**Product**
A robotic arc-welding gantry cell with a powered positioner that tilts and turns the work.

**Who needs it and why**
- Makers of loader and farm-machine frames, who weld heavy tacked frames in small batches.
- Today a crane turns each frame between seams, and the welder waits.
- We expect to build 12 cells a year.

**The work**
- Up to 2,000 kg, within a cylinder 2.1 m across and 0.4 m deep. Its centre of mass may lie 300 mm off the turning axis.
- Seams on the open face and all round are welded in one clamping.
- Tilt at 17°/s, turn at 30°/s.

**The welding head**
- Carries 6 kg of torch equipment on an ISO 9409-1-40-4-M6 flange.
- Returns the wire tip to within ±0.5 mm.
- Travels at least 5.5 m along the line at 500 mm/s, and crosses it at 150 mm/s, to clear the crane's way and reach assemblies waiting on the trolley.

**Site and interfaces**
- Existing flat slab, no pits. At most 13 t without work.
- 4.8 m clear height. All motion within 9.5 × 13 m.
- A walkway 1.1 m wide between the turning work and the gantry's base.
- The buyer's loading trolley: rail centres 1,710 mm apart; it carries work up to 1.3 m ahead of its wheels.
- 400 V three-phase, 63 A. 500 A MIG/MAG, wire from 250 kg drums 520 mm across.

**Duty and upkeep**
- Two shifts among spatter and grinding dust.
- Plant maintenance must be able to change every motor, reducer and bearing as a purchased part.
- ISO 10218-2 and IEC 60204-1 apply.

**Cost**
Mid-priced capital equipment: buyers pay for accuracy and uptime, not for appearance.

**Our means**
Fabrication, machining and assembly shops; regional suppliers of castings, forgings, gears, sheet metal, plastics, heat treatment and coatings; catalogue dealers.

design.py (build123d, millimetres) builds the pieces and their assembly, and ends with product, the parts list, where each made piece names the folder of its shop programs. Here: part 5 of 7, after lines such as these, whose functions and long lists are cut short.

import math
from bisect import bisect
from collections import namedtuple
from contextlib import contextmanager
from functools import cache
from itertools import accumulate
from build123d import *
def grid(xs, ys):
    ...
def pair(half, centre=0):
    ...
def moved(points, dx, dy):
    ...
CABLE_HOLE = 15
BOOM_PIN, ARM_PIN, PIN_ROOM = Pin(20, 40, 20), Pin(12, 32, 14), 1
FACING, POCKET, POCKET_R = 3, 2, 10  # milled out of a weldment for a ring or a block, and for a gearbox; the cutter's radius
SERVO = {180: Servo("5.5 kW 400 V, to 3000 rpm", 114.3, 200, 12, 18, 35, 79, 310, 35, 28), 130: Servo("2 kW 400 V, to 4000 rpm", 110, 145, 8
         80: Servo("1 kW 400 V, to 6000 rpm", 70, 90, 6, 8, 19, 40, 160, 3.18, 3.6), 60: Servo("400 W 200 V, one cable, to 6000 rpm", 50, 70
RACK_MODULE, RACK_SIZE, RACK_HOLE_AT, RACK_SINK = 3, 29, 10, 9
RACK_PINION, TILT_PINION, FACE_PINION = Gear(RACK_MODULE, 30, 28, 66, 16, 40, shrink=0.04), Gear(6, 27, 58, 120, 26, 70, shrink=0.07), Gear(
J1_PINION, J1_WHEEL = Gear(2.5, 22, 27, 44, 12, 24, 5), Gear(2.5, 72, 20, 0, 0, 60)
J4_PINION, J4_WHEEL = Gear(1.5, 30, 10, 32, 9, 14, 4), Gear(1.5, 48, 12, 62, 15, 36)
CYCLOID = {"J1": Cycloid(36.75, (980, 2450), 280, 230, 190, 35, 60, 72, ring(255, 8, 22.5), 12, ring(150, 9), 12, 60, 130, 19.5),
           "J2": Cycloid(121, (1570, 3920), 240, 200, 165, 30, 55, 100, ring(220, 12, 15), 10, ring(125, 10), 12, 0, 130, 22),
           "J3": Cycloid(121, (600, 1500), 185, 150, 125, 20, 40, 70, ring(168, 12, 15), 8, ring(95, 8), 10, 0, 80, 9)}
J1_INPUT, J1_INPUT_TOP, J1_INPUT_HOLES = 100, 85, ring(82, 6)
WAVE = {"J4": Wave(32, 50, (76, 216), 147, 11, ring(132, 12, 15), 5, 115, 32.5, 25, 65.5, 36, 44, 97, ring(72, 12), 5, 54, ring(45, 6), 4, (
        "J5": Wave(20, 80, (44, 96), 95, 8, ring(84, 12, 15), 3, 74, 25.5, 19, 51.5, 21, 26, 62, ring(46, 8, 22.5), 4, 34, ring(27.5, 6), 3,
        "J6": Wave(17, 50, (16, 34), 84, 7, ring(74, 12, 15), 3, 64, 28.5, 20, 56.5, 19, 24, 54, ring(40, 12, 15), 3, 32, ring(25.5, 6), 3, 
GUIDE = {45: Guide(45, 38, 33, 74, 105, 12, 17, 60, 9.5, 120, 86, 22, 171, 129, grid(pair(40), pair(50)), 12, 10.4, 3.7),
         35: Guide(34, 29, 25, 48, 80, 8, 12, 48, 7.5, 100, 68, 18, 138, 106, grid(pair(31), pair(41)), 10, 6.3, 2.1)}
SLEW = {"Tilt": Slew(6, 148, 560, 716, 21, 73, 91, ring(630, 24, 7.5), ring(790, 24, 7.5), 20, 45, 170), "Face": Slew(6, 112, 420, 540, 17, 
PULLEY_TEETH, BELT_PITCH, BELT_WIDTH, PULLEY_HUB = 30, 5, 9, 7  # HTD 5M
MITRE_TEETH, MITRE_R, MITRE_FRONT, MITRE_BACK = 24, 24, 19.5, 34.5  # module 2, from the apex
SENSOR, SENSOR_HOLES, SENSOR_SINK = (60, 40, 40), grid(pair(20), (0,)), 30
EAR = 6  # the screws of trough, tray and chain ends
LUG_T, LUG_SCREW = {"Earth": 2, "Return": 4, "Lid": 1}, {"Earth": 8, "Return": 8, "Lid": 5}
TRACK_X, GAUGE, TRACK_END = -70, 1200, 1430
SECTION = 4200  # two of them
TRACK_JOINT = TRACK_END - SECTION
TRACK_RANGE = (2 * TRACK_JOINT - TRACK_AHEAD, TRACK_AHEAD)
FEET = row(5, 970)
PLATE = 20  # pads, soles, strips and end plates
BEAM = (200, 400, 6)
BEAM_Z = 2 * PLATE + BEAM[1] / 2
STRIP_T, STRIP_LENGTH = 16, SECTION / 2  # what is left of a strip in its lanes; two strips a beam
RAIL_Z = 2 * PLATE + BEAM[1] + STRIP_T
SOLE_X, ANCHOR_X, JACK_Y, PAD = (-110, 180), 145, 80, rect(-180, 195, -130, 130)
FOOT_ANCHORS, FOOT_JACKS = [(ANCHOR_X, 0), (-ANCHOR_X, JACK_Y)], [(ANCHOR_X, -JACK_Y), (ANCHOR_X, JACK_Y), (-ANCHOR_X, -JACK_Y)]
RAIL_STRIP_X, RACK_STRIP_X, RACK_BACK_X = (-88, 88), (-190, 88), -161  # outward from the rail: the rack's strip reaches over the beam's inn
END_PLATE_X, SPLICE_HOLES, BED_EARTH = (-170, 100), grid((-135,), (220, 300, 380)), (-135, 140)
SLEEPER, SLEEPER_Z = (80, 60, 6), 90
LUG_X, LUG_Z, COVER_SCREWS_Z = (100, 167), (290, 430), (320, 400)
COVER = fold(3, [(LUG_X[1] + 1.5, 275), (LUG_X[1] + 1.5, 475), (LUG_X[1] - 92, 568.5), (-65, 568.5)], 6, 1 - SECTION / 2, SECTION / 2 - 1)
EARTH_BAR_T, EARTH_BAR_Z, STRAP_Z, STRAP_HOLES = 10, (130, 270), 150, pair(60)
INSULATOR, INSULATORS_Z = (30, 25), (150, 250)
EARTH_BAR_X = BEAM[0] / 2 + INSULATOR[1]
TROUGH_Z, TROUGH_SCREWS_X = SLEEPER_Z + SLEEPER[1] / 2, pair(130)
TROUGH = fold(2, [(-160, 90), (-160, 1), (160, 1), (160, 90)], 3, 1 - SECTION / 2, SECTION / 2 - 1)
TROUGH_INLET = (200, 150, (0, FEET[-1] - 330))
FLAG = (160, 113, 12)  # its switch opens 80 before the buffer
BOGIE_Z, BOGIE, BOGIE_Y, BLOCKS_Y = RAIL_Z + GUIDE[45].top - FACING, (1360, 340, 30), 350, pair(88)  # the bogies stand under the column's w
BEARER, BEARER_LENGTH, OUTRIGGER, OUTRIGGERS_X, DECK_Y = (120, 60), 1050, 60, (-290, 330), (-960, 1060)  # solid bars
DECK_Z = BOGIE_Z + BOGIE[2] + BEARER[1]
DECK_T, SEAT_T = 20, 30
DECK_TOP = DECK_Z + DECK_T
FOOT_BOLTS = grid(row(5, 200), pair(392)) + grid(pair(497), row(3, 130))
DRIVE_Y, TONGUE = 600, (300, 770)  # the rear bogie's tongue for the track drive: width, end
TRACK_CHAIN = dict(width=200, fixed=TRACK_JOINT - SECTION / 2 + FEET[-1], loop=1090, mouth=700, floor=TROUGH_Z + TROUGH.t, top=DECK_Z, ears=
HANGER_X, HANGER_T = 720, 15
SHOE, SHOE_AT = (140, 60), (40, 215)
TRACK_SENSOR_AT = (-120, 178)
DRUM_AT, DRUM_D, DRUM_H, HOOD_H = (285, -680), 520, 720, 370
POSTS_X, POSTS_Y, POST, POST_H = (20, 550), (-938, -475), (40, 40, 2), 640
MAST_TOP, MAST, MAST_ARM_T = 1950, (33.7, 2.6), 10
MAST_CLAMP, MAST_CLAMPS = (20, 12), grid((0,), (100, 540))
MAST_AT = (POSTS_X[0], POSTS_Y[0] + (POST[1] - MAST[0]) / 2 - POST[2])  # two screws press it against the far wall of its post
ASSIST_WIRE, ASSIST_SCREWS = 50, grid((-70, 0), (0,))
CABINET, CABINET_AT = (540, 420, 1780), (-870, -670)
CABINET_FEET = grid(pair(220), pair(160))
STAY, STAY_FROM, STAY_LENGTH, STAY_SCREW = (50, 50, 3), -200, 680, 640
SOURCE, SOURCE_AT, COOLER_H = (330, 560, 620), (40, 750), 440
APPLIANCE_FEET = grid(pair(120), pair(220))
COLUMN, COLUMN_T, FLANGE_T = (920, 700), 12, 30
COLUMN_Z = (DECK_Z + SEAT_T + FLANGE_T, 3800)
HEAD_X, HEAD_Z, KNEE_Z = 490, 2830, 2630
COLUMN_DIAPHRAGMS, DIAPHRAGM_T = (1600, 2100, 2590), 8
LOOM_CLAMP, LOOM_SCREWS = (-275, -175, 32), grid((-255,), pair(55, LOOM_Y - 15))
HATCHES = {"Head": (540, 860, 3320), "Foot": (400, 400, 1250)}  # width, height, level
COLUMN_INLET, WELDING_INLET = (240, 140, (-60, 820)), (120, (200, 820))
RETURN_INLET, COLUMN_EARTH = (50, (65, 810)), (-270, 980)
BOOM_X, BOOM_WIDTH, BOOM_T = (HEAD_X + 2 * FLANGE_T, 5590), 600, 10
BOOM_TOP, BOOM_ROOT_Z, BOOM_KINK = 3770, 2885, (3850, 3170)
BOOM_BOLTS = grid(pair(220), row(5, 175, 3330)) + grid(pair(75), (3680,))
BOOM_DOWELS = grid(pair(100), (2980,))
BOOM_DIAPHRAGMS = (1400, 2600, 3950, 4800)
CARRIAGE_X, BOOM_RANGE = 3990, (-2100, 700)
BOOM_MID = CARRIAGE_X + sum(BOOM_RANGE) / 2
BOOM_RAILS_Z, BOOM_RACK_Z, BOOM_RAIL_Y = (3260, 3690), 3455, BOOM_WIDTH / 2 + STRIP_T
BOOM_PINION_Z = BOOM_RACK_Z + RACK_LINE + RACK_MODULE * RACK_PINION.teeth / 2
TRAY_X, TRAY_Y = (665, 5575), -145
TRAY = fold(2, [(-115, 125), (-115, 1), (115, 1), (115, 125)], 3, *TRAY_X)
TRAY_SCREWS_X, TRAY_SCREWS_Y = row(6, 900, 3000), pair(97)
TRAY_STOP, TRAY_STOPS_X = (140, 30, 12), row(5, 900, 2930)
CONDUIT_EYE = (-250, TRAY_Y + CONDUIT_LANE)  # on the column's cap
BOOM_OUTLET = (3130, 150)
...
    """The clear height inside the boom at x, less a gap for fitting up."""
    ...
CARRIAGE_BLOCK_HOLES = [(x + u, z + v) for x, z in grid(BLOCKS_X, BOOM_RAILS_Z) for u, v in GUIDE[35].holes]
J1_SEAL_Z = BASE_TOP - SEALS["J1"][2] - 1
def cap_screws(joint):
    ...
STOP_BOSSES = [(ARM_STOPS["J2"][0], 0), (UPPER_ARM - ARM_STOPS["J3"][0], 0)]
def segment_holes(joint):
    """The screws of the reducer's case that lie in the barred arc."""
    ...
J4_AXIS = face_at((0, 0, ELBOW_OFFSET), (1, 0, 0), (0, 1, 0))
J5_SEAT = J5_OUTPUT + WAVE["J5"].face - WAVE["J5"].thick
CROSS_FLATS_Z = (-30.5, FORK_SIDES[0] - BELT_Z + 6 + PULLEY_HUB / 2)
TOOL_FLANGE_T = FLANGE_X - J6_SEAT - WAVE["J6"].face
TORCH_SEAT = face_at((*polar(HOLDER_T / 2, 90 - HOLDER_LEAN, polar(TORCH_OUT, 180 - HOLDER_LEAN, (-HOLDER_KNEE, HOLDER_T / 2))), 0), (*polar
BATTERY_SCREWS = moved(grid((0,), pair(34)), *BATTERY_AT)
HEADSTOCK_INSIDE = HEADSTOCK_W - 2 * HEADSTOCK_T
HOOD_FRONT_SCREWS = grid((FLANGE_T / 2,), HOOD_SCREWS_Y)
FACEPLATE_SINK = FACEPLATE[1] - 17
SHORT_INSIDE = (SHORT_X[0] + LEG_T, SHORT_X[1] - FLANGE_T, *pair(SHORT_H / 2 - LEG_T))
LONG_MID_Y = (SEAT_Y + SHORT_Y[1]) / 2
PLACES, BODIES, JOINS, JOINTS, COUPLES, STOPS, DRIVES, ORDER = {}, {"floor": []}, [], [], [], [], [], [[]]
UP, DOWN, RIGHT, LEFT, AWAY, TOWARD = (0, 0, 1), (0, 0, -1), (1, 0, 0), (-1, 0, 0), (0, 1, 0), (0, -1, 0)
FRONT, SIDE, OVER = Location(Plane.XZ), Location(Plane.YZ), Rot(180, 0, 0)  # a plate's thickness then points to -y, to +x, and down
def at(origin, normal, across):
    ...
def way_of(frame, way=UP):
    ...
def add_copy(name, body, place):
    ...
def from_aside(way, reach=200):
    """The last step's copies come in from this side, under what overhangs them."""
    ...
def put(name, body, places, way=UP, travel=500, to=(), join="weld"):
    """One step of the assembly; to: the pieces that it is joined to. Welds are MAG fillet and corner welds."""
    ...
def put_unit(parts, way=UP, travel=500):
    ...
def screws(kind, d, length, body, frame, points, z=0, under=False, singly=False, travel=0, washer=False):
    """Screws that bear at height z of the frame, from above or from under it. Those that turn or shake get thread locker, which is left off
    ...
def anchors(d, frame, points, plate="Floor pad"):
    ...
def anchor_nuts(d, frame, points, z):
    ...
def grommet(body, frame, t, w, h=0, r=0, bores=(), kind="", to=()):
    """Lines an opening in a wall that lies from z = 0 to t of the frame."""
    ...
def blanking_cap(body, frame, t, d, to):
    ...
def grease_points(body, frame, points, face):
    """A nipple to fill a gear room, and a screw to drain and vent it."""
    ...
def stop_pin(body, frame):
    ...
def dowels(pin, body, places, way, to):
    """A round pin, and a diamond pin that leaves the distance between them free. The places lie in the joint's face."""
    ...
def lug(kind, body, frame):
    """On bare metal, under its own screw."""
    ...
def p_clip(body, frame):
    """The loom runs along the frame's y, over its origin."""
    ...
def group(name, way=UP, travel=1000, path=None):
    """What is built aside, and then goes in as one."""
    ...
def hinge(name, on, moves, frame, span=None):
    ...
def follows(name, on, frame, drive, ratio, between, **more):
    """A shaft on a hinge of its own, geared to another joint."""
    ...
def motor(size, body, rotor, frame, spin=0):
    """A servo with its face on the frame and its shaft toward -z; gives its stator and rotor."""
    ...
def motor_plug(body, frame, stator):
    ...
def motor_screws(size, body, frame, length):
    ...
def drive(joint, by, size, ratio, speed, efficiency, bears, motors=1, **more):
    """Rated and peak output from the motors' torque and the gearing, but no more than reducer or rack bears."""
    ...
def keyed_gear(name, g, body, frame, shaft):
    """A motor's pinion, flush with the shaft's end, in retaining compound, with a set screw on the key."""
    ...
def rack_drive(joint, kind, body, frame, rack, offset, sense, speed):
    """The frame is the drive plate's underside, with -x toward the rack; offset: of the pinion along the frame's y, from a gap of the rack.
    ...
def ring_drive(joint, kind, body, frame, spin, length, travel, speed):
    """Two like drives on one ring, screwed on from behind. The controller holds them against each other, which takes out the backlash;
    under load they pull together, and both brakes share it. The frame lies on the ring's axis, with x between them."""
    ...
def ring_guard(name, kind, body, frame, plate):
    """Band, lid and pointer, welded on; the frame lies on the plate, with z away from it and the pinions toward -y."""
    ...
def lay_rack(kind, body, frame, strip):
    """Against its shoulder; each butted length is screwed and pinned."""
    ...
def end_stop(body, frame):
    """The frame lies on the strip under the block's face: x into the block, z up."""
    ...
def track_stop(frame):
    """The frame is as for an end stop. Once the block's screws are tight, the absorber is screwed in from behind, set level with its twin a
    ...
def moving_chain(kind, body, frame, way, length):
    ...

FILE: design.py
def lay_track():
    for k in (0, 1):
        middle = TRACK_END - SECTION * (k + 0.5)
        near, far = Pos(TRACK_X + GAUGE / 2, middle), Pos(TRACK_X - GAUGE / 2, middle) * Rot(0, 0, 180)
        put("Floor pad", "floor", [side * Pos(0, y) for side in (near, far) for y in FEET])
        for side in (near, far):
            anchors(20, side, at_the_feet(FOOT_ANCHORS))
        with group(f"bed {k + 1}"):
            put("Track sole", "floor", [side * Pos(0, 0, PLATE) for side in (near, far)])
            put("Track beam", "floor", [side * Pos(0, 0, BEAM_Z) * FRONT for side in (near, far)], to=["Track sole"])
            put("Beam end plate", "floor", [side * Pos(0, y + PLATE / 2) * FRONT for side in (near, far) for y in pair((SECTION - PLATE) / 2)], to=["Track beam"])
            put("Sleeper", "floor", [Pos(TRACK_X, middle + y, SLEEPER_Z) * SIDE for y in FEET], to=["Track beam"])
            for y in pair(STRIP_LENGTH / 2):
                put("Rail strip", "floor", near * Pos(0, y, RAIL_Z - STRIP_T), to=["Track beam"])
                put("Rack strip", "floor", far * Pos(0, y, RAIL_Z - STRIP_T), to=["Track beam"])
            for side in (near, far):
                put("Cover lug", "floor", [side * Pos(0, y + PLATE / 2) * FRONT for y in FEET], way_of(side, RIGHT), 100, to=["Track beam"])
            put("Switch flag", "floor", Pos(TRACK_X + GAUGE / 2 + SOLE_X[1] - FLAG[2], TRACK_SENSOR_AT[0] + TRACK_RANGE[1 - k], 2 * PLATE + FLAG[1] / 2) * SIDE, RIGHT, 100, to=["Track sole"])
        for side in (near, far):
            screws("Hex bolt", 20, 40, "floor", side, at_the_feet(FOOT_JACKS[:2]), PLATE + 40)  # jack screws; the levelled bed is grouted, and the grout is left off
            screws("Hex bolt", 20, 40, "floor", side, at_the_feet(FOOT_JACKS[2:]), PLATE + 40)
            from_aside(way_of(side, LEFT))
            anchor_nuts(20, side, at_the_feet(FOOT_ANCHORS[:1]), 2 * PLATE)
            anchor_nuts(20, side, at_the_feet(FOOT_ANCHORS[1:]), 2 * PLATE)
            from_aside(way_of(side, LEFT))
        put("Insulator", "floor", [near * SIDE * Pos(y, z, BEAM[0] / 2) for y, z in grid(FEET, INSULATORS_Z)], RIGHT, 20)
        put("Earth bar", "floor", near * Pos(EARTH_BAR_X + EARTH_BAR_T / 2, 0, sum(EARTH_BAR_Z) / 2) * FRONT, RIGHT, 20)
        screws("Button screw", 8, 20, "floor", near * SIDE, grid(FEET, INSULATORS_Z), EARTH_BAR_X + EARTH_BAR_T)
    for x, turn in ((GAUGE / 2, 0), (-GAUGE / 2, 180)):
        splice = Pos(TRACK_X + x, TRACK_JOINT) * Rot(0, 0, turn) * FRONT
        screws("Hex bolt", 20, 65, "floor", splice, SPLICE_HOLES, PLATE, singly=True)
        put("Nut M20", "floor", [splice * Pos(u, v, -PLATE) * OVER for u, v in SPLICE_HOLES], way_of(splice, DOWN), 30)
    bar = Pos(TRACK_X + GAUGE / 2 + EARTH_BAR_X + EARTH_BAR_T, 0, STRAP_Z) * SIDE
    put("Bonding strap", "floor", bar * Pos(TRACK_JOINT, 0), RIGHT, 30)
    screws("Cap screw", 8, 12, "floor", bar * Pos(TRACK_JOINT, 0), grid(STRAP_HOLES, (0,)), LUG_T["Return"])
    lug("Return", "floor", bar * Pos(TRACK_END - STRAP_HOLES[1], 0))
    lug("Earth", "floor", at((TRACK_X - GAUGE / 2 - BED_EARTH[0], TRACK_END, BED_EARTH[1]), AWAY, RIGHT))
    along = Pos(TRACK_X, TRACK_JOINT, RAIL_Z) * Rot(0, 0, 90)
    for y in pair(GAUGE / 2):
        put("Rail 45", "floor", along * Pos(0, y))
        screws("Cap screw", 12, 35, "floor", along * Pos(0, y), rail_holes(45), GUIDE[45].height - GUIDE[45].sink)
    lay_rack("Track", "floor", Pos(TRACK_X - GAUGE / 2 - RACK_BACK_X, TRACK_JOINT, RAIL_Z) * Rot(0, 0, -90), "Rack strip")
    fixed = Pos(0, TRACK_CHAIN["fixed"], TRACK_CHAIN["floor"]) * Rot(0, 0, 90)
    for k in (0, 1):
        middle = TRACK_END - SECTION * (k + 0.5)
        put("Chain trough", "floor", Pos(0, middle, TROUGH_Z) * FRONT)
        screws("Button screw", EAR, 8, "floor", Pos(0, middle), grid(TROUGH_SCREWS_X, FEET[:5 - k]), TRACK_CHAIN["floor"])
    grommet("floor", Pos(0, TRACK_JOINT - SECTION / 2 + TROUGH_INLET[2][1], TROUGH_Z), TROUGH.t, *TROUGH_INLET[:2], 30, to=["Chain trough"])
    put("Track chain lower run", "floor", fixed)
    screws("Button screw", EAR, 12, "floor", fixed, grid((0,), TROUGH_SCREWS_X), 4)
    for bogie_y in pair(BOGIE_Y):
        for y in BLOCKS_Y:
            put("Guide block 45", "gantry", [Pos(TRACK_X + x, bogie_y + y, RAIL_Z) * Rot(0, 0, 90) for x in pair(GAUGE / 2)], AWAY, TRACK_END - bogie_y - y + 200)
    for end, y, turn, plate in ((TRACK_RANGE[1], STOP_Y, 90, "Rear bogie-1"), (TRACK_RANGE[0], 2 * TRACK_JOINT - STOP_Y, -90, "Front bogie-1")):
        absorbers = [track_stop(Pos(TRACK_X + x, y, RAIL_Z) * Rot(0, 0, turn)) for x in pair(GAUGE / 2)]
        STOPS.append({"joint": "track", "at": end, "between": [plate, absorbers[0]]})
    JOINTS.append({"name": "track", "type": "slide", "on": "floor", "moves": "gantry", "at": [TRACK_X + GAUGE / 2, 0, BOGIE_Z], "axis": list(AWAY), "range": list(TRACK_RANGE),
                   "after": {"boom": BOOM_RANGE[0]}})  # the arm leaves the work before the gantry passes it


def lay_saddle():
    bogies = [Pos(TRACK_X, y, BOGIE_Z) for y in pair(BOGIE_Y)]
    hanger = Pos(HANGER_X, 0, 0) * SIDE
    with group("saddle"):
        put("Front bogie", "gantry", bogies[0])
        put("Rear bogie", "gantry", bogies[1])
        put("Bearer", "gantry", [plate * Pos(0, 0, BOGIE[2] + BEARER[1] / 2) * SIDE for plate in bogies], to=["Front bogie", "Rear bogie"])
        put("Outrigger", "gantry", [Pos(x, 0, DECK_Z - OUTRIGGER / 2) * Rot(0, 0, turn) * FRONT for x in OUTRIGGERS_X for turn in (0, 180)], to=["Front bogie", "Rear bogie", "Bearer"])
        put("Column seat", "gantry", Pos(0, 0, DECK_Z), to=["Bearer"])
        put("Hanger shelf", "gantry", Pos(0, 0, DECK_Z + 5), RIGHT, to=["Column seat"])
        put("Shoe hanger", "gantry", hanger, RIGHT, to=["Hanger shelf"])
        put("Hanger rib", "gantry", [Pos(HANGER_X + HANGER_T, y, 260) * FRONT for y in (-140, -10)], RIGHT, to=["Shoe hanger"])
        put("Limit switch", "gantry", hanger * Pos(*TRACK_SENSOR_AT) * OVER, LEFT, 50)
        screws("Cap screw", 5, 40, "gantry", hanger * Pos(*TRACK_SENSOR_AT), SENSOR_HOLES, -SENSOR_SINK, under=True, travel=55)
    for plate in bogies:
        screws("Cap screw", 12, 45, "gantry", plate, BOGIE_BLOCK_HOLES, BOGIE[2])
    rack_drive("track", "Track", "gantry", bogies[1] * Pos(*BOGIE_DRIVE, BOGIE[2]), "Track rack-1", DRIVE_Y - TRACK_JOINT, 1, 500)
    put("Collector shoe", "gantry", hanger * Pos(*SHOE_AT) * OVER, AWAY, 300)
    screws("Cap screw", 8, 30, "gantry", hanger, moved(grid(pair(50), (0,)), *SHOE_AT), HANGER_T)
    with group("front deck"):
        put("Front deck", "gantry", Pos(0, 0, DECK_Z))
        put("Deck gusset", "gantry", Pos(CABINET_AT[0] + CABINET[0] / 2 + 12, CABINET_AT[1] - CABINET[1] / 2, DECK_TOP) * SIDE, to=["Front deck"])
        posts = [Pos(x, y, DECK_TOP) for x, y in grid(POSTS_X, POSTS_Y)]
        put("Mast post", "gantry", posts[0], to=["Front deck"])
        put("Clamp boss", "gantry", [posts[0] * FRONT * Pos(*point, POST[1] / 2) for point in MAST_CLAMPS], TOWARD, 50, to=["Mast post"])
        put("Guard post", "gantry", posts[1:], to=["Front deck"])
        put("Front guard rail", "gantry", Pos(sum(POSTS_X) / 2, POSTS_Y[0], DECK_TOP + POST_H - 25) * SIDE, to=["Mast post", "Guard post"])
        put("Side guard rail", "gantry", [Pos(x, sum(POSTS_Y) / 2, DECK_TOP + POST_H - 25) * FRONT for x in POSTS_X], to=["Mast post", "Guard post"])
        put_unit([(f"Controller {part}", "gantry", Pos(*CABINET_AT, DECK_TOP)) for part in ("case", "door", "fittings")])
        screws("Hex bolt", 12, 35, "gantry", Pos(*CABINET_AT, DECK_Z), CABINET_FEET, under=True)
    screws("Flush screw", 12, 35, "gantry", Location(), deck_screws(True), DECK_TOP)
    with group("rear deck"):
        put("Rear deck", "gantry", Pos(0, 0, DECK_Z))
        put_unit([("Cooler", "gantry", Pos(*SOURCE_AT, DECK_TOP)), ("Welding source", "gantry", Pos(*SOURCE_AT, DECK_TOP + COOLER_H))])
        screws("Cap screw", 8, 30, "gantry", Pos(*SOURCE_AT, DECK_Z), APPLIANCE_FEET, under=True)
        moving_chain("Track", "gantry", Pos(0, TRACK_CHAIN["mouth"], TRACK_CHAIN["floor"]) * Rot(0, 0, 90), DOWN, 35)
    screws("Flush screw", 12, 35, "gantry", Location(), deck_screws(False), DECK_TOP)
    for x, turn, way in ((GAUGE / 2, 0, (AWAY, TOWARD)), (-GAUGE / 2, 180, (LEFT, LEFT))):
        for k, out in enumerate(way):
            side = Pos(TRACK_X + x, TRACK_END - SECTION * (k + 0.5)) * Rot(0, 0, turn)
            put("Track cover", "floor", side * FRONT, out, 400 if out == LEFT else SECTION + 50)
            screws("Button screw", 8, 16, "floor", side * SIDE, grid(FEET, COVER_SCREWS_Z), LUG_X[1] + COVER.t)


def lay_column():
    x, y = COLUMN_INSIDE[0] / 2, COLUMN_INSIDE[1] / 2
    back = Pos(-COLUMN[0] / 2, 0, 0) * SIDE
    with group("column", UP, 3000):
        put("Column side", "gantry", Pos(0, COLUMN[1] / 2) * FRONT)
        put("Column back", "gantry", back, TOWARD, 800, to=["Column side"])
        put("Column front", "gantry", FRONT, TOWARD, 800, to=["Column side"])
        put("Column backing", "gantry", [Pos(u, v, (COLUMN_Z[0] + KNEE_Z - 20) / 2) * Rot(0, 0, turn) for u, v, turn in ((x, y, 180), (-x, y, 270))], TOWARD, 800, to=["Column side"])
        put("Column diaphragm", "gantry", [Pos(0, 0, z) for z in COLUMN_DIAPHRAGMS], TOWARD, 800, to=["Column side", "Column back", "Column front"])
        put("Column backing", "gantry", [Pos(u, v, (COLUMN_Z[0] + KNEE_Z - 20) / 2) * Rot(0, 0, turn) for u, v, turn in ((x, -y, 90), (-x, -y, 0))], TOWARD, 100, to=["Column back", "Column front"])
        put("Column side", "gantry", Pos(0, -y) * FRONT, TOWARD, to=["Column back", "Column front"])
        put("Column foot", "gantry", Pos(0, 0, DECK_Z + SEAT_T), DOWN, to=["Column side", "Column back", "Column front"])
        put("Head flange", "gantry", Pos(HEAD_X, 0, 0) * SIDE, RIGHT, to=["Column side", "Column front"])
        put("Column cap", "gantry", Pos(0, 0, CAP_Z), to=["Column side", "Column back", "Head flange"])
        put("Cabinet stay", "gantry", at((STAY_FROM, -COLUMN[1] / 2, DECK_TOP + CABINET[2] + STAY[1] / 2), (-1, -1, 0), (1, -1, 0)), TOWARD, to=["Column side"])
        put("Column strip", "gantry", Pos(COLUMN[0] / 2 + 5, 0, 935) * FRONT, RIGHT, to=["Column front"])
    screws("Hex bolt", 24, 55, "gantry", Location(), FOOT_BOLTS, COLUMN_Z[0], singly=True)
    screws("Cap screw", 12, 20, "gantry", Pos(*CABINET_AT), [stay_screw()], DECK_TOP + CABINET[2] + STAY[2], travel=70)
    put("Name plate", "gantry", Pos(0, -COLUMN[1] / 2) * FRONT, TOWARD, to=["Column side"], join="glue")
    put("Hose clamp", "gantry", Pos(*CONDUIT_EYE, COLUMN_Z[1]), UP, 30)
    screws("Cap screw", 6, 20, "gantry", Pos(*CONDUIT_EYE, COLUMN_Z[1]), HOSE_CLAMP_SCREWS, 8)
    inside, root = BOOM_INSIDE / 2, Pos(HEAD_X + FLANGE_T, 0, 0) * SIDE
    with group("boom", RIGHT, 200):
        put("Boom web", "gantry", Pos(0, BOOM_WIDTH / 2) * FRONT)
        put("Boom lid", "gantry", Pos(0, 0, BOOM_TOP - BOOM_T), TOWARD, 700, to=["Boom web"])
        put("Boom floor", "gantry", FRONT, TOWARD, 700, to=["Boom web"])
        put("Boom backing", "gantry", at((sum(BOOM_X) / 2, inside, BOOM_TOP - BOOM_T), RIGHT, TOWARD), TOWARD, 700, to=["Boom web"])
        for name, places in (("Root", BOOM_DIAPHRAGMS[:1]), ("Middle", BOOM_DIAPHRAGMS[1:2]), ("Outer", BOOM_DIAPHRAGMS[2:])):
            put(f"{name} diaphragm", "gantry", [Pos(u, 0, BOOM_TOP - BOOM_T - boom_depth(u) / 2) * SIDE for u in places], TOWARD, 700, to=["Boom web", "Boom lid"])
        put("Boom backing", "gantry", at((sum(BOOM_X) / 2, -inside, BOOM_TOP - BOOM_T), RIGHT, DOWN), TOWARD, 100, to=["Boom lid"])
        put("Boom web", "gantry", Pos(0, -inside) * FRONT, TOWARD, to=["Boom lid", "Boom floor"])
        put("Boom flange", "gantry", root, LEFT, to=["Boom web", "Boom lid", "Boom floor"])
        put("Boom tip", "gantry", Pos(BOOM_X[1], 0, 0) * SIDE, RIGHT, to=["Boom web", "Boom lid", "Boom floor"])
        for side in (-1, 1):
            put("Boom rail strip", "gantry", [at((BOOM_MID + side * BOOM_STRIPS["Rail"] / 2, BOOM_WIDTH / 2, z), AWAY, LEFT) for z in BOOM_RAILS_Z], AWAY, to=["Boom web"])
            put("Boom rack strip", "gantry", at((BOOM_MID + side * BOOM_STRIPS["Rack"] / 2, BOOM_WIDTH / 2, BOOM_RACK_Z + RACK_HOLE_AT), AWAY, LEFT), AWAY, to=["Boom web"])
        put("Switch flag", "gantry", [Pos(CARRIAGE_X + u, BOOM_WIDTH / 2 + FLAG[2], BOOM_RAILS_Z[1] + (BOOM_STRIP_W + FLAG[1]) / 2) * FRONT for u in BOOM_RANGE], to=["Boom web"])
        put("Tray stop", "gantry", [Pos(u, TRAY_Y + TRAY.start[0] - TRAY.t - TRAY_STOP[1] / 2, BOOM_TOP) for u in TRAY_STOPS_X], to=["Boom lid"])
        put("Lamp shelf", "gantry", Pos(*LAMP_AT, LAMP_Z - LAMP_SHELF[2]), RIGHT, to=["Boom tip"])
        dowels(BOOM_PIN, "gantry", [root * Pos(u, v) for u, v in BOOM_DOWELS], LEFT, ["Boom flange"])
    screws("Hex bolt", 24, 60, "gantry", root, BOOM_BOLTS, -FLANGE_T, under=True)
    top_floor = Pos(0, 0, COLUMN_DIAPHRAGMS[-1] + DIAPHRAGM_T)
    ORDER[-1].append({"put": [add_copy("Loom clamp", "gantry", top_floor)], "path": [[0, 0, 500], [-500, 0, 0]]})
    screws("Cap screw", 8, 40, "gantry", top_floor, LOOM_SCREWS, LOOM_CLAMP[2])
    for *size, point in (COLUMN_INLET, WELDING_INLET):
        grommet("gantry", back * Pos(*point, COLUMN_T) * OVER, COLUMN_T, *size, r=40, to=["Column back"])
    grommet("gantry", Pos(x, *RETURN_INLET[1]) * SIDE, COLUMN_T, RETURN_INLET[0], to=["Column front"])
    lug("Earth", "gantry", back * Pos(*COLUMN_EARTH) * OVER * Rot(0, 0, -90))
    for name, kind in (("Large hatch", "Head"), ("Small hatch", "Foot")):
        put(name, "gantry", back * Pos(0, HATCHES[kind][2], -3), LEFT, 50)
        screws("Button screw", 8, 12, "gantry", back, hatch_screws(kind, (0, HATCHES[kind][2])), -3, under=True)
    drum, mast_arm, mast = Pos(*DRUM_AT, DECK_TOP), Pos(*DRUM_AT, MAST_TOP), Pos(*MAST_AT, DECK_TOP)
    JOINS.append([put_unit([("Wire drum", "gantry", drum), ("Drum hood", "gantry", drum * Pos(0, 0, DRUM_H))], UP, 700)[0], "Front deck-1", "rests"])
    with group("mast", UP, 700):
        put("Mast", "gantry", mast)
        put("Mast arm", "gantry", mast_arm, to=["Mast"])
        put_unit([(f"Assist feeder {part}", "gantry", mast_arm * Pos(-ASSIST_WIRE, 0, MAST_ARM_T)) for part in ("frame", "drive")])
        screws("Cap screw", 6, 20, "gantry", mast_arm * Pos(-ASSIST_WIRE, 0), ASSIST_SCREWS, under=True)
        put("Conduit nipple", "gantry", mast_arm * OVER, DOWN, 30)
    screws("Cap screw", 8, 20, "gantry", mast * FRONT, MAST_CLAMPS, MAST[0] / 2 + 20)


def lay_carriage():
    web = lambda x, z: at((x, BOOM_RAIL_Y, z), AWAY, LEFT)  # its y points up
    for z in BOOM_RAILS_Z:
        put("Rail 35", "gantry", web(BOOM_MID, z), AWAY, 100)
        screws("Cap screw", 8, 30, "gantry", web(BOOM_MID, z), rail_holes(35), GUIDE[35].height - GUIDE[35].sink)
    lay_rack("Boom", "gantry", web(BOOM_MID, BOOM_RACK_Z), "Boom rack strip")
    for x in BLOCKS_X:
        put("Guide block 35", "carriage", [web(CARRIAGE_X + x, z) for z in BOOM_RAILS_Z], RIGHT, 2100)
    put("Chain tray", "gantry", Pos(0, TRAY_Y, BOOM_TOP) * SIDE)
    screws("Button screw", EAR, 10, "gantry", Pos(0, TRAY_Y), grid([x for x in TRAY_SCREWS_X if x != BOOM_CHAIN["fixed"]], TRAY_SCREWS_Y), BOOM_CHAIN["floor"])
    grommet("gantry", Pos(BOOM_OUTLET[0], TRAY_Y, BOOM_TOP - BOOM_T), BOOM_T + TRAY.t, BOOM_OUTLET[1], to=["Boom lid"])
    fixed = Pos(BOOM_CHAIN["fixed"], TRAY_Y, BOOM_CHAIN["floor"])
    put("Boom chain lower run", "gantry", fixed)
    screws("Button screw", EAR, 16, "gantry", fixed, grid((0,), TRAY_SCREWS_Y), 4)
    here, back = Pos(CARRIAGE_X, 0, 0), CARRIAGE_Y + CARRIAGE_T
    with group("carriage", path=[[0, FACING + 1, 0], [2600, 0, 0]]):
        put("Arm plate", "carriage", here * Pos(0, 0, ARM_PLATE_Z[0]))
        put("Carriage back", "carriage", here * Pos(0, back) * FRONT, to=["Arm plate"])
        put("Carriage gusset", "carriage", [here * Pos(x - 7.5, back, ARM_PLATE_Z[1]) * SIDE for x in GUSSETS_X], to=["Arm plate", "Carriage back"])
        put("Carriage roof", "carriage", here * Pos(0, 0, ROOF_Z), to=["Carriage back"])
        put("Roof gusset", "carriage", [here * Pos(x + 7.5, CARRIAGE_Y, ROOF_Z) * Rot(0, 0, 180) * SIDE for x in ROOF_GUSSETS_X], DOWN, 50, to=["Carriage roof", "Carriage back"])
        put("Drop post", "carriage", [here * Pos(x, DROP_Y, FOOT_BAR_Z + FOOT_BAR[2]) for x in DROP_POSTS_X], TOWARD, to=["Carriage roof"])
        put("Foot bar", "carriage", here * Pos(0, DROP_Y, FOOT_BAR_Z), TOWARD, to=["Drop post"])
        switch = here * Pos(0, CARRIAGE_Y, BOOM_SENSOR_Z) * FRONT
        put("Limit switch", "carriage", switch, TOWARD, 50)
        screws("Cap screw", 5, 40, "carriage", switch, SENSOR_HOLES, SENSOR_SINK, travel=55)
        for (kind, bores), (x, y) in zip(ENTRIES.items(), HOSE_HOLES):
            grommet("carriage", here * Pos(x, y, ARM_PLATE_Z[0]), CARRIAGE_T, HOSE_HOLE, bores=bores, kind=kind, to=["Arm plate"])
        moving_chain("Boom", "carriage", Pos(BOOM_CHAIN["mouth"], TRAY_Y, BOOM_CHAIN["floor"]), RIGHT, 20)
    screws("Cap screw", 10, 40, "carriage", here * Pos(0, back) * FRONT, CARRIAGE_BLOCK_HOLES, under=True)
    for end, way in zip(BOOM_RANGE, (LEFT, RIGHT)):
        buffer = end_stop("gantry", at((BOOM_MID + way[0] * BOOM_STOP_X, BOOM_RAIL_Y, BOOM_RACK_Z + RACK_HOLE_AT), AWAY, way))
        STOPS.append({"joint": "boom", "at": end, "between": ["Carriage back-1", buffer]})
    grommet("gantry", Pos(BOOM_X[1], *LAMP_INLET) * SIDE, BOOM_T, CABLE_HOLE, to=["Boom tip"])
    grommet("gantry", Pos(*LAMP_AT, LAMP_Z - LAMP_SHELF[2]), LAMP_SHELF[2], CABLE_HOLE, to=["Lamp shelf"])
    put("Signal lamp", "gantry", Pos(*LAMP_AT, LAMP_Z))
    screws("Cap screw", 5, 16, "gantry", Pos(*LAMP_AT, LAMP_Z), LAMP_SCREWS, 8)
    JOINTS.append({"name": "boom", "type": "slide", "on": "gantry", "moves": "carriage", "at": [CARRIAGE_X, CARRIAGE_Y, BOOM_RAILS_Z[1]], "axis": list(RIGHT), "range": list(BOOM_RANGE)})
    rack_drive("boom", "Small", "carriage", at((CARRIAGE_X, back, BOOM_PINION_Z), AWAY, UP), "Boom rack-1", CARRIAGE_X - BOOM_MID + math.pi * RACK_MODULE / 2, 1, 150)


# The arm's frames: z points away from the plate that it hangs from.
ARM = at((CARRIAGE_X, ARM_Y, ARM_Z), DOWN, AWAY)
TURRET = ARM * Rot(0, 0, POSE["J1"])
SHOULDER_AT = TURRET * Pos(SHOULDER[0], 0, SHOULDER[1])
UPPER = SHOULDER_AT * Rot(0, POSE["J2"], 0) * at((0, ARM_SIDE, 0), TOWARD, UP)
ELBOW = SHOULDER_AT * Rot(0, POSE["J2"], 0) * Pos(0, 0, UPPER_ARM) * Rot(0, POSE["J3"], 0)
TWIST = ELBOW * Location(J4_AXIS) * Rot(0, 0, POSE["J4"])
FORK = TWIST * at((0, 0, FOREARM), RIGHT, UP)
WRIST = FORK * Rot(0, 0, POSE["J5"])
J6_AT = WRIST * Location(ALONG_X) * Pos(0, 0, J6_SEAT)
FLANGE = J6_AT * Rot(0, 0, POSE["J6"]) * Pos(0, 0, FLANGE_X - J6_SEAT)
HOLDER_AT = FLANGE * Pos(0, 0, COLLISION[1]) * FRONT
TORCH = HOLDER_AT * Location(TORCH_SEAT)
J2_CLIP_AT = SHOULDER_AT * at((0, CHEEK_Y[1], J2_CLIP_R), AWAY, UP)
J3_CLIP_AT = ELBOW * Rot(0, -J3_CLIP[1], 0) * at((J3_CLIP[0], ELBOW_Y[1], 0), AWAY, LEFT)
CONNECTORS = ARM * at((0, -BOX_SEAT, BOX_Z), TOWARD, RIGHT)


def span(joint):
    return [limit - POSE[joint] for limit in LIMITS[joint]]


def cycloid(joint, frame, body, out_frame, out_body, input_body):
    """A cycloidal reducer whose output face is the frame; its case is screwed on from that side."""
    parts = [(f"{joint} reducer case", body, frame), (f"{joint} reducer output", out_body, out_frame), (f"{joint} reducer input", input_body, frame)]
    return put_unit(parts, way_of(frame, DOWN), 120)


def in_line_joint(joint, body, frame, out_frame, out_body, motor_face, length, speed, sense, turn=0):
    c, rotor = CYCLOID[joint], f"{joint} rotor"
    _, output, sleeve = cycloid(joint, frame, body, out_frame, out_body, rotor)
    put(f"{joint} stop segment", body, frame * Pos(0, 0, c.z0 - SEGMENT_T), way_of(frame, DOWN), 40)
    screws("Cap screw", c.case_screw, length + SEGMENT_T, body, frame, segment_holes(joint), c.z0 - SEGMENT_T, under=True)
    screws("Cap screw", c.case_screw, length, body, frame, [hole for hole in c.case_holes if hole not in segment_holes(joint)], c.z0, under=True)
    seat = frame * Pos(0, 0, motor_face - ARM_SIDE) * Rot(0, 0, turn)
    by = motor(c.motor, body, rotor, seat, -turn)
    motor_screws(c.motor, body, seat, 25 if c.motor == 130 else 20)
    follows(rotor, body, frame, joint, sense * c.ratio, [sleeve, output], unit=True)
    drive(joint, by, c.motor, c.ratio, speed, 0.82, c.bears)


def wave(joint, frame, body, out_frame, out_body, input_body, spin=0):
    parts = [(f"{joint} reducer case", body, frame), (f"{joint} reducer output", out_body, out_frame), (f"{joint} reducer input", input_body, frame * Rot(0, 0, spin))]
    return put_unit(parts, way_of(frame), 80)


def bearing(kind, frame, inner_body, outer_body, way):
    return put_unit([(f"{kind} bearing inner ring", inner_body, frame), (f"{kind} bearing outer ring", outer_body, frame)], way, 50)


def wrist_motor(joint, side, turn):
    """side: the fork's face, with z outward; turn: brings the socket under the hand hole."""
    frame, rotor = side * Pos(WRIST_MOTORS_X[joint], 0), f"{joint} rotor"
    seat = frame * OVER * Rot(0, 0, turn)
    with group(f"{joint} motor", way_of(side), 150):
        put("Motor plate", "forearm", frame)
        by = motor(60, "forearm", rotor, seat)
        motor_screws(60, "forearm", seat, 12)
    screws("Cap screw", 5, 16, "forearm", frame, MOTOR_PLATE_SCREWS, MOTOR_PLATE[2], washer=True)
    motor_plug("forearm", seat, by[0])
    blanking_cap("forearm", FORK * FRONT * Pos(WRIST_MOTORS_X[joint], HAND_HOLE_Z, HAND_HOLE_Y[0]), HAND_HOLE_Y[1] - HAND_HOLE_Y[0], HAND_HOLE, ["Wrist fork"])
    return by, seat, hub_pulley("Keyed", rotor, frame * Pos(0, 0, BELT_Z) * Rot(0, 0, -turn), 9, 6)


def hub_pulley(kind, body, frame, tip, length):
    copy = put(f"{kind} pulley", body, frame, way_of(frame), 40)[0]
    screws("Set screw", 4, length, body, frame * Location(ALONG_X), [(0, -6 - PULLEY_HUB / 2)], tip + length)
    return copy

def belt_and_cover(joint, side):
    ORDER[-1].append({"put": [add_copy(f"{joint} belt", "forearm", side * Pos(0, 0, BELT_Z))], "in_place": "wound"})
    put("Belt cover", "forearm", side, way_of(side), 60)
    screws("Cap screw", 4, 16, "forearm", side, BELT_COVER_SCREWS, 8)


def lay_wrist():
    j5_side, j6_side = FORK * Pos(0, 0, FORK_SIDES[1]), FORK * Pos(0, 0, FORK_SIDES[0]) * OVER
    w5, w6 = WAVE["J5"], WAVE["J6"]
    put("Wrist fork", "forearm", FORK)
    with group("wrist ball", way_of(WRIST, RIGHT), 200):
        put("Wrist", "wrist", WRIST)
        grease_points("wrist", WRIST * Location(BEHIND), WRIST_NIPPLES, WRIST_BACK)
    seat = Pos(0, 0, J5_SEAT + w5.thick) * OVER
    _, output, hollow = wave("J5", FORK * seat, "forearm", WRIST * seat, "wrist", "J5 input")
    ORDER[-1][-1]["from"] = way_of(FORK)
    screws("Cap screw", 3, 14, "forearm", FORK, w5.case_holes, J5_SEAT + w5.thick)
    screws("Cap screw", 4, 12, "wrist", WRIST, w5.out_holes, WRIST_FLOOR, under=True)
    hinge("J5", "forearm", "wrist", FORK, span("J5"))
    follows("J5 input", "forearm", FORK, "J5", -w5.ratio, [hollow, output], unit=True)
    with group("cross shaft", way_of(FORK, DOWN), 80):
        put("Cross shaft", "cross shaft", WRIST)
        first = bearing("Cross", WRIST * Pos(0, 0, CROSS_BEARINGS_Z[0]), "cross shaft", "wrist", way_of(FORK, DOWN))
        put("Cross cartridge", "wrist", WRIST, way_of(FORK, DOWN), 80)
        second = bearing("Cross", WRIST * Pos(0, 0, CROSS_BEARINGS_Z[1]), "cross shaft", "wrist", way_of(FORK, DOWN))
        for inner, outer in (first, second):  # only the inner rings are pressed; the outer ones slide into retaining compound
            JOINS.extend([[inner, "Cross shaft-1", "press"], [outer, "Cross cartridge-1", "glue"]])
        put("Circlip 15", "cross shaft", WRIST * Pos(0, 0, CROSS_BEARINGS_Z[1] - 1), way_of(FORK, DOWN), 40)
        put("Mitre pinion", "cross shaft", WRIST, way_of(FORK), 30)
        screws("Set screw", 4, 8, "cross shaft", WRIST * Location(ALONG_X), [(0, CROSS_FLATS_Z[0])], 14)
    screws("Cap screw", 3, 12, "wrist", WRIST, CARTRIDGE_SCREWS, -WRIST_FLAT - 5, under=True)
    inner, outer = bearing("Support", FORK * Pos(0, 0, FORK_SIDES[0]), "wrist", "forearm", way_of(FORK, DOWN))
    JOINS.extend([[inner, "Cross cartridge-1", "press"], [outer, "Wrist fork-1", "glue"]])  # the outer ring finds its own place before the compound sets
    put("Circlip 50", "wrist", WRIST * Pos(0, 0, FORK_SIDES[0] - 2), way_of(FORK, DOWN), 40)
    half_tooth = 180 / MITRE_TEETH
    with group("J6 reducer", way_of(J6_AT), 80):
        _, output, hollow = wave("J6", J6_AT, "wrist", J6_AT * Rot(0, 0, POSE["J6"]), "flange", "J6 input", half_tooth)
        mitre = J6_AT * Pos(0, 0, -J6_SEAT) * Rot(0, 0, half_tooth) * OVER
        put("Mitre wheel", "J6 input", mitre, way_of(mitre), 30)
        screws("Cap screw", 3, 12, "J6 input", mitre, w6.in_holes, -27.5)
    screws("Cap screw", 3, 14, "wrist", J6_AT, w6.case_holes, w6.thick)
    hinge("J6", "wrist", "flange", J6_AT, span("J6"))
    follows("J6 input", "wrist", J6_AT, "J6", -w6.ratio, [hollow, output], unit=True)
    follows("cross shaft", "wrist", WRIST, "J6 input", 1, ["Mitre pinion-1", "Mitre wheel-1"])
    by, seat, pulley = wrist_motor("J5", j5_side, 90)
    put("Flange pulley", "J5 input", j5_side * Pos(0, 0, BELT_Z), way_of(FORK), 30)
    screws("Cap screw", 3, 18, "J5 input", j5_side, w5.in_holes, BELT_Z + 6)
    belt_and_cover("J5", j5_side)
    follows("J5 rotor", "forearm", seat * OVER, "J5 input", None, [pulley, "Flange pulley-1"], belt="J5 belt-1")
    drive("J5", by, 60, w5.ratio, 400, 0.7, w5.bears)
    by, seat, pulley = wrist_motor("J6", j6_side, -90)
    driven = hub_pulley("Plain", "cross shaft", WRIST * Pos(0, 0, FORK_SIDES[0] - BELT_Z) * OVER, 6, 10)
    belt_and_cover("J6", j6_side)
    follows("J6 rotor", "forearm", seat, "cross shaft", None, [pulley, driven], belt="J6 belt-1")
    drive("J6", by, 60, w6.ratio, 600, 0.68, w6.bears, **{"with": "J5"})


def lay_elbow():
    w, reducer = WAVE["J4"], ELBOW * Location(J4_AXIS) * Pos(0, 0, J4_SEAT)
    put("Elbow", "elbow", ELBOW)
    j3 = ELBOW * at((0, ARM_SIDE, 0), AWAY, RIGHT)
    in_line_joint("J3", "elbow", j3, UPPER * Pos(UPPER_ARM, 0) * OVER, "upper arm", J3_MOTOR_Y, 35, 205, -1, -90)
    hinge("J3", "upper arm", "elbow", j3, span("J3"))
    with group("J4 reducer", way_of(reducer), 120):
        _, output, hollow = wave("J4", reducer, "elbow", TWIST * Pos(0, 0, J4_SEAT), "forearm", "J4 input")
        wheel = reducer * Pos(0, 0, wave_end("J4") + 2 - J4_WHEEL.width - J4_WHEEL.hub_length)
        put("J4 wheel", "J4 input", wheel, way_of(wheel, DOWN), 30)
        screws("Cap screw", 4, 30, "J4 input", wheel, w.in_holes, under=True)
    screws("Cap screw", 5, 22, "elbow", reducer, w.case_holes, w.thick)
    put("Elbow liner", "elbow", ELBOW * Location(J4_AXIS), way_of(ELBOW, LEFT), 140, to=["Elbow"], join="press")
    p_clip("elbow", J3_CLIP_AT)
    seat, spin = ELBOW * at((J4_BACK, 0, ELBOW_OFFSET + J4_MOTOR_Z), LEFT, UP), 180 / J4_PINION.teeth
    with group("J4 motor", way_of(seat), 80):
        by = motor(60, "elbow", "J4 rotor", seat, spin)
        keyed_gear("J4 pinion", J4_PINION, "J4 rotor", seat * Rot(0, 0, spin) * Pos(0, 0, -SERVO[60].reach), by[1])
    motor_screws(60, "elbow", seat, 16)
    motor_plug("elbow", seat, by[0])
    grease_points("elbow", ELBOW * Location(BEHIND), ELBOW_NIPPLES, -J4_BACK)
    hinge("J4", "elbow", "forearm", reducer, span("J4"))
    follows("J4 input", "elbow", reducer, "J4", -w.ratio, [hollow, output], unit=True)
    follows("J4 rotor", "elbow", seat * OVER, "J4 input", -J4_WHEEL.teeth / J4_PINION.teeth, ["J4 pinion-1", "J4 wheel-1"])
    drive("J4", by, 60, w.ratio * J4_WHEEL.teeth / J4_PINION.teeth, 400, 0.68, w.bears)
    bracket = ELBOW * Pos(0, ELBOW_Y[1] + 8, 0) * FRONT
    with group("feeder", way_of(ELBOW, AWAY), 200):
        put("Feeder bracket", "elbow", bracket)
        put_unit([(f"Wire feeder {part}", "elbow", bracket * Pos(*FEEDER_AT) * OVER) for part in ("case", "drive")], way_of(bracket, DOWN), 50)
        screws("Cap screw", 6, 20, "elbow", bracket * Pos(*FEEDER_AT), FEEDER_HOLES, 8)
    screws("Cap screw", 8, 25, "elbow", bracket, FEEDER_SCREWS, under=True)


def lay_arm():
    c, top = CYCLOID["J1"], Pos(0, 0, BASE_TOP)
    with group("arm", path=[[0, 0, -30], [0, -2200, 0]]):
        put("Turret", "turret", TURRET)
        put("Turret liner", "turret", TURRET, way_of(ARM, DOWN), 200, to=["Turret"], join="press")
        with group("J1 reducer", way_of(ARM, DOWN), 200):
            _, output, hollow = cycloid("J1", TURRET * top, "turret", ARM * top, "carriage", "J1 input")
            wheel = TURRET * top * Pos(0, 0, J1_INPUT_TOP - 3)
            put("J1 wheel", "J1 input", wheel, way_of(ARM), 30)
            screws("Cap screw", 5, 25, "J1 input", wheel, J1_INPUT_HOLES, J1_WHEEL.width)
        screws("Cap screw", 12, 45, "turret", TURRET * top, c.case_holes, c.z0, under=True)
        seat, spin = TURRET * Pos(J1_MOTOR_X, 0, TURRET_Z[1]) * Rot(0, 0, 90), 0
        with group("J1 motor", way_of(ARM), 100):
            by = motor(130, "turret", "J1 rotor", seat, spin)
            keyed_gear("J1 pinion", J1_PINION, "J1 rotor", seat * Pos(0, 0, -SERVO[130].reach), by[1])
        motor_screws(130, "turret", seat, 25)
        grease_points("turret", TURRET, TURRET_NIPPLES, TURRET_Z[1])
        hinge("J1", "carriage", "turret", ARM * top, span("J1"))
        follows("J1 input", "turret", TURRET * top, "J1", -c.ratio, [hollow, output], unit=True)
        follows("J1 rotor", "turret", seat, "J1 input", -J1_WHEEL.teeth / J1_PINION.teeth, ["J1 pinion-1", "J1 wheel-1"])
        drive("J1", by, 130, c.ratio * J1_WHEEL.teeth / J1_PINION.teeth, 195, 0.8, c.bears)
        j2 = SHOULDER_AT * at((0, ARM_SIDE, 0), AWAY, RIGHT)
        in_line_joint("J2", "turret", j2, UPPER * OVER, "upper arm", CHEEK_Y[1], 45, 195, 1, 180)
        p_clip("turret", J2_CLIP_AT)
        hinge("J2", "turret", "upper arm", j2, span("J2"))
        with group("arm base", way_of(ARM, DOWN), 100):
            put("Arm base", "carriage", ARM)
            put("J1 seal", "carriage", ARM * Pos(0, 0, J1_SEAL_Z), way_of(ARM), 30, ["Arm base"], "press")
            base_pin = stop_pin("carriage", ARM * Pos(0, J1_STOP_R, J1_STOP_Z))
        screws("Cap screw", 12, 40, "carriage", ARM, c.out_holes, BASE_ROOF, under=True)
        stops = {"J1": [stop_pin("turret", TURRET * FRONT * Pos(0, SKIRT_STOP[1], SKIRT_STOP[0])), base_pin]}
        dowels(ARM_PIN, "carriage", [ARM * Pos(x, y) for x, y in BASE_DOWELS], UP, ["Arm base"])
        with group("upper arm", way_of(UPPER), 100):
            put("Upper arm", "upper arm", UPPER)
            for joint, boss in zip(ARM_STOPS, STOP_BOSSES):
                stops[joint] = [stop_pin("upper arm", UPPER * Pos(*boss, -SPIGOT) * OVER), f"{joint} stop segment-1"]
            STOPS.extend({"joint": joint, "at": end, "between": between} for joint, between in stops.items() for end in span(joint))
            for port in UPPER_ARM_PORTS:
                grommet("upper arm", UPPER * Pos(*port, PORT_Z[1]) * OVER, PORT_Z[1] - PORT_Z[0], PORT_D, to=["Upper arm"])
        screws("Cap screw", 12, 40, "upper arm", UPPER, CYCLOID["J2"].out_holes, UPPER_ARM_FLOOR, washer=True)
        with group("elbow", way_of(UPPER, DOWN), 100):
            lay_elbow()
        screws("Cap screw", 10, 35, "upper arm", UPPER * Pos(UPPER_ARM, 0), CYCLOID["J3"].out_holes, UPPER_ARM_FLOOR, washer=True)
        for name, joint in (("Shoulder cap", "J2"), ("Elbow cap", "J3")):
            rim = UPPER * Pos(UPPER_ARM_EYES[joint][0], 0, UPPER_ARM_RIM)
            put(name, "upper arm", rim, way_of(rim), 30)
            screws("Button screw", 5, 12, "upper arm", rim, cap_screws(joint), 4)
            put("Hose clamp", "upper arm", rim * Pos(0, 0, CAP_H), way_of(rim), 30)
            screws("Cap screw", 6, 20, "upper arm", rim, HOSE_CLAMP_SCREWS, CAP_H + 8)
        hub, forearm = TWIST * Pos(0, 0, TUBE_X[0] - HUB_T), TWIST * Pos(0, 0, TUBE_X[0])
        put("Forearm hub", "forearm", hub, way_of(hub), 30)
        screws("Cap screw", 5, 20, "forearm", hub, WAVE["J4"].out_holes, HUB_T - 4)
        put("J4 seal", "forearm", hub * Pos(0, 0, HUB_T - 4) * OVER, way_of(hub), 30, ["Forearm hub"], "press")
        put("Forearm tube", "forearm", forearm, way_of(hub), 30)
        screws("Cap screw", 6, 25, "forearm", forearm, HUB_SCREWS, 10, singly=True)
        with group("wrist", way_of(hub), 100):
            lay_wrist()
        screws("Cap screw", 6, 22, "forearm", TWIST, FORK_SCREWS, TUBE_X[1] - 10, under=True, singly=True)
        with group("tool flange", way_of(FLANGE), 30):  # its pin is pressed in on the bench, so that the reducer's bearing takes none of the force
            put("Tool flange", "flange", FLANGE * Pos(0, 0, -TOOL_FLANGE_T), way_of(FLANGE), 30)
            put("Dowel 6x12", "flange", FLANGE * Pos(*TOOL_PIN, -6), way_of(FLANGE), 20, to=["Tool flange"], join="press")
        screws("Cap screw", 3, 12, "flange", FLANGE, FLANGE_SCREWS, -3.5)
        put("Collision switch", "flange", FLANGE, way_of(FLANGE), 30)
        screws("Cap screw", 6, 20, "flange", FLANGE, TOOL_HOLES, 12)
        put("Torch holder", "flange", HOLDER_AT, way_of(FLANGE), 30)
        screws("Cap screw", 5, 16, "flange", FLANGE, HOLDER_SCREWS, COLLISION[1] + HOLDER_T)
        put_unit([("Torch neck", "flange", TORCH), ("Torch nozzle", "flange", TORCH)], way_of(TORCH), TORCH_COUPLING + 10)
        put("Torch nut", "flange", TORCH * Pos(0, 0, -HOLDER_T) * OVER, way_of(TORCH, DOWN), TORCH_COUPLING)
        put("Connector box", "carriage", CONNECTORS, way_of(CONNECTORS), 30)
        screws("Cap screw", 5, 12, "carriage", CONNECTORS, BOX_SCREWS, BOX_WALL)
        grommet("carriage", CONNECTORS, BOX_WALL, BOX_ENTRY, bores=tuple(ARM_LOOM.values()), kind="Base", to=["Connector box"])
        lug("Lid", "carriage", CONNECTORS * Pos(*BASE_EARTH) * Rot(0, 0, -90))
        board, lid = CONNECTORS * Pos(*BOARD_AT, BOARD_Z), CONNECTORS * Pos(0, 0, BOX_DEPTH)
        put("Brake board", "carriage", board, way_of(board), 100)
        screws("Tapping screw", 2.9, 9.5, "carriage", board, BOARD_HOLES, BOARD[2])
        with group("connector lid", way_of(lid), 40):
            put("Connector lid", "carriage", lid)
            put("Socket", "carriage", [lid * Pos(x, y, LID_T) for x, y in SOCKETS], way_of(lid), 30)
            put("Socket nut", "carriage", [lid * Pos(x, y) * OVER for x, y in SOCKETS], way_of(lid, DOWN), 30)
            put("Release button", "carriage", [lid * Pos(x, y, LID_T) for x, y in RELEASE_BUTTONS], way_of(lid), 30)
            put("Release button nut", "carriage", [lid * Pos(x, y) * OVER for x, y in RELEASE_BUTTONS], way_of(lid, DOWN), 30)
            put("Encoder battery", "carriage", lid * Pos(*BATTERY_AT) * OVER, way_of(lid, DOWN), 30)
            screws("Cap screw", 3, 10, "carriage", lid, BATTERY_SCREWS, LID_T)
            screws("Cap screw", 5, 12, "carriage", lid, [LID_EARTH], LID_T)
            earth = lid * Pos(*LID_EARTH) * Rot(0, 0, -90) * OVER
            put("Lid lug", "carriage", earth, way_of(earth), 20)
            put("Nut M5", "carriage", earth * Pos(0, 0, LUG_T["Lid"]), way_of(earth), 20)
        screws("Tapping screw", 3.5, 13, "carriage", lid, LID_SCREWS, LID_T)
    screws("Cap screw", 16, 45, "carriage", ARM, BASE_BOLTS, BASE_FLANGE, singly=True)


HEADSTOCK = Pos(HEADSTOCK_X, TILT_Y, 0)
TILT = at((HEADSTOCK_X + FACING, TILT_Y, TILT_Z), LEFT, DOWN)
FACE = Pos(FACE_X, SEAT_Y + FACING, TILT_Z) * FRONT
FACEPLATE_AT = FACE * Pos(0, 0, SLEW["Face"].height - FACING)
WORK_AT = FACEPLATE_AT * Pos(0, 0, FACEPLATE[1])


def lay_cradle():
    level, inner = Pos(0, 0, TILT_Z), SHORT_INSIDE
    flanks = lambda height: [level * Pos(0, 0, z - LEG_T / 2) for z in pair((height - LEG_T) / 2)]
    put("Short leg back", "cradle", level * Pos(inner[1], 0) * SIDE)
    put("Short leg flank", "cradle", flanks(SHORT_H), LEFT, to=["Short leg back"])
    put("Short leg web", "cradle", [level * Pos((inner[0] + inner[1]) / 2, y + LEG_T) * FRONT for y in SHORT_WEBS], LEFT, to=["Short leg back", "Short leg flank"])
    wall = put("Short leg wall", "cradle", level * Pos(SHORT_X[0], 0) * SIDE, LEFT, to=["Short leg flank"])[0]
    JOINS.append([wall, "Short leg web-2", "weld"])  # the knee is welded from inside, through the open end
    put("Knee plate", "cradle", flanks(LONG_H), AWAY, to=["Short leg wall", "Short leg back", "Short leg web"])
    put("Short leg frame", "cradle", level * Pos(0, SHORT_Y[0] + 25) * FRONT, TOWARD, to=["Short leg back", "Short leg flank", "Short leg wall"])
    put("Short leg end", "cradle", level * Pos(0, SHORT_Y[1]) * FRONT, AWAY, to=["Short leg back", "Short leg flank", "Short leg wall"])
    put("Long leg rear", "cradle", level * Pos(0, SHORT_Y[1]) * FRONT, LEFT, to=["Short leg wall"])
    put("Long leg flank", "cradle", flanks(LONG_H), TOWARD, to=["Long leg rear", "Short leg wall"])
    put("Long leg web", "cradle", [level * Pos(x, LONG_MID_Y) * SIDE for x in LONG_WEBS], TOWARD, to=["Long leg rear", "Long leg flank"])
    put("Long leg end", "cradle", level * Pos(LONG_X[0], 0) * SIDE, TOWARD, to=["Long leg rear", "Long leg flank"])
    put("Faceplate seat", "cradle", FACE * Pos(0, 0, FACING - FLANGE_T), TOWARD, to=["Long leg flank", "Long leg end"])
    put("Long leg front", "cradle", level * Pos(0, SEAT_Y + LEG_T) * FRONT, TOWARD, to=["Long leg flank", "Faceplate seat", "Short leg wall"])
    ring_guard("Face guard", "Face", "cradle", FACE * Pos(0, 0, FACING) * Rot(0, 0, 90), "Faceplate seat")
    grommet("cradle", level * Pos(inner[1], TILT_Y) * SIDE, FLANGE_T, CENTRE_HOLE, to=["Short leg back"])
    end = level * Pos(0, SHORT_Y[0]) * FRONT
    put("Balance plate", "cradle", end, TOWARD, 100)
    screws("Hex bolt", 24, 50, "cradle", end, END_BOLTS, 25)
    screws("Cap screw", 20, 50, "cradle", end, END_PLUGS, 25)
    s = SLEW["Face"]
    ring_drive("faceplate", "Face", "cradle", at((FACE_X, SEAT_Y + FLANGE_T - POCKET, TILT_Z), AWAY, RIGHT), 180 / FACE_PINION.teeth, 45, 600, 30)
    put_unit([("Face inner ring", "cradle", FACE), ("Face gear ring", "faceplate", FACE)], TOWARD, 100)
    screws("Cap screw", s.screw, 65, "cradle", FACE, s.inner_holes, s.grip)
    with group("faceplate", TOWARD, 100):
        put("Faceplate", "faceplate", FACEPLATE_AT)
        slip_ring = FACEPLATE_AT * Pos(0, 0, FACING) * OVER
        put("Slip ring", "faceplate", slip_ring, AWAY, 30)
        screws("Flush screw", 6, 20, "faceplate", slip_ring, SLIP_RING_SCREWS, SLIP_RING[2])
    screws("Cap screw", s.screw, 40, "faceplate", FACEPLATE_AT, s.outer_holes, FACEPLATE_SINK)
    brush = FACE * Pos(*BRUSH_AT, FACING - FLANGE_T)
    put("Face earth brush", "cradle", brush, AWAY, 600)
    screws("Cap screw", 8, 25, "cradle", brush, BRUSH_SCREWS, -BRUSH_FLANGE[2], under=True)
    lug("Return", "cradle", brush * Pos(0, 0, -BRUSH_FLANGE[2]) * OVER)
    for x in LONG_HATCHES_X:
        hatch_at = level * Pos(x, SHORT_Y[1] + 3) * FRONT
        put("Small hatch", "cradle", hatch_at, AWAY, 50)
        screws("Button screw", 8, 12, "cradle", hatch_at, hatch_screws("Foot"), under=True)
    s = SLEW["Tilt"]
    put_unit([("Tilt inner ring", "floor", TILT), ("Tilt gear ring", "cradle", TILT)], RIGHT, 100)
    screws("Cap screw", s.screw, 70, "cradle", TILT, s.outer_holes, s.height - s.grip, under=True)


def lay_positioner():
    s, front, inside = SLEW["Tilt"], HEADSTOCK * SIDE, HEADSTOCK_INSIDE / 2
    near, far = HEADSTOCK * Pos(0, -inside) * FRONT, HEADSTOCK * Pos(0, HEADSTOCK_W / 2) * FRONT
    put("Floor pad", "floor", [Pos(x, TILT_Y + y) * Rot(0, 0, math.copysign(90, y)) * Pos(-ANCHOR_X, 0) for x, y in HEADSTOCK_ANCHORS])
    anchors(20, Pos(0, TILT_Y), HEADSTOCK_ANCHORS)
    with group("headstock"):
        put("Headstock base", "floor", Pos(0, TILT_Y, PLATE))
        put("Headstock front", "floor", front, to=["Headstock base"])
        put("Near side", "floor", near, to=["Headstock base", "Headstock front"])
        put("Far side", "floor", far, to=["Headstock base", "Headstock front"])
        put("Headstock rib", "floor", [HEADSTOCK * Pos(0, 0, z - HEADSTOCK_T / 2) for z in HEADSTOCK_RIBS_Z], RIGHT, 1200, to=["Headstock front", "Near side", "Far side"])
        put("Hood bar", "floor", [HEADSTOCK * Pos(HOOD_BACK - HOOD_T / 2 - 7.5, 0, z) * FRONT for z in HOOD_BARS_Z], RIGHT, to=["Near side", "Far side"])
        ring_guard("Ring guard", "Tilt", "floor", front * Pos(0, TILT_Z) * Rot(0, 180, 0), "Headstock front")
    anchor_nuts(20, Pos(0, TILT_Y), HEADSTOCK_ANCHORS, HEADSTOCK_FLOOR)
    grommet("floor", front * Pos(0, TILT_Z, FLANGE_T) * OVER, FLANGE_T, CENTRE_HOLE, to=["Headstock front"])
    for point, d in ((HEADSTOCK_OUTLET[:2], HEADSTOCK_OUTLET[2]), (STOP_BUTTON_AT, CABLE_HOLE)):
        grommet("floor", far * Pos(*point), HEADSTOCK_T, d, to=["Far side"])
    lug("Earth", "floor", far * Pos(*HEADSTOCK_EARTH, HEADSTOCK_T) * Rot(0, 0, 180))
    ring_drive("tilt", "Tilt", "floor", at((HEADSTOCK_X + FLANGE_T - POCKET, TILT_Y, TILT_Z), RIGHT, DOWN), 0, 55, 1200, 17)
    hinge("tilt", "floor", "cradle", TILT, (-185, 185))
    hinge("faceplate", "cradle", "faceplate", FACE, (-360, 360))
    for joint in JOINTS[-2:]:
        joint["after"] = {"track": -3000}  # the gantry leaves the work before it is turned over
    with group("cradle", LEFT, 150):
        lay_cradle()
    screws("Cap screw", s.screw, 60, "floor", TILT, s.inner_holes, FACING - FLANGE_T, under=True, travel=HEADSTOCK_RIB + 70)
    put("Headstock hood", "floor", HEADSTOCK * FRONT, (0.6, 0, 0.8), 600)
    screws("Button screw", 8, 16, "floor", HEADSTOCK, HOOD_FRONT_SCREWS, HEADSTOCK_FRONT_TOP + HOOD_T)
    screws("Button screw", 8, 16, "floor", front, grid(HOOD_SCREWS_Y, HOOD_BARS_Z), HOOD_BACK + HOOD_T / 2)
    put("Rating plate", "floor", near * Pos(0, 0, HEADSTOCK_T), TOWARD, 50)
    screws("Button screw", 6, 12, "floor", near, RATING_SCREWS, HEADSTOCK_T + 2)
    put("Chart plate", "floor", near * Pos(0, 0, HEADSTOCK_T), TOWARD, 50, ["Near side"], "glue")
    blanking_cap("floor", near * Pos(*SIDE_CAP[1]), HEADSTOCK_T, SIDE_CAP[0], ["Near side"])
    put("Stop button", "floor", far * Pos(*STOP_BUTTON_AT) * Rot(0, 180, 0), AWAY, 50)
    screws("Cap screw", 4, 8, "floor", far * Pos(*STOP_BUTTON_AT), STOP_BUTTON_SCREWS, -2.5, under=True, travel=70)
    put("Workpiece", "faceplate", WORK_AT, TOWARD, 100)
    screws("Cap screw", 16, 40, "faceplate", WORK_AT, WORK_BOLTS, 15)
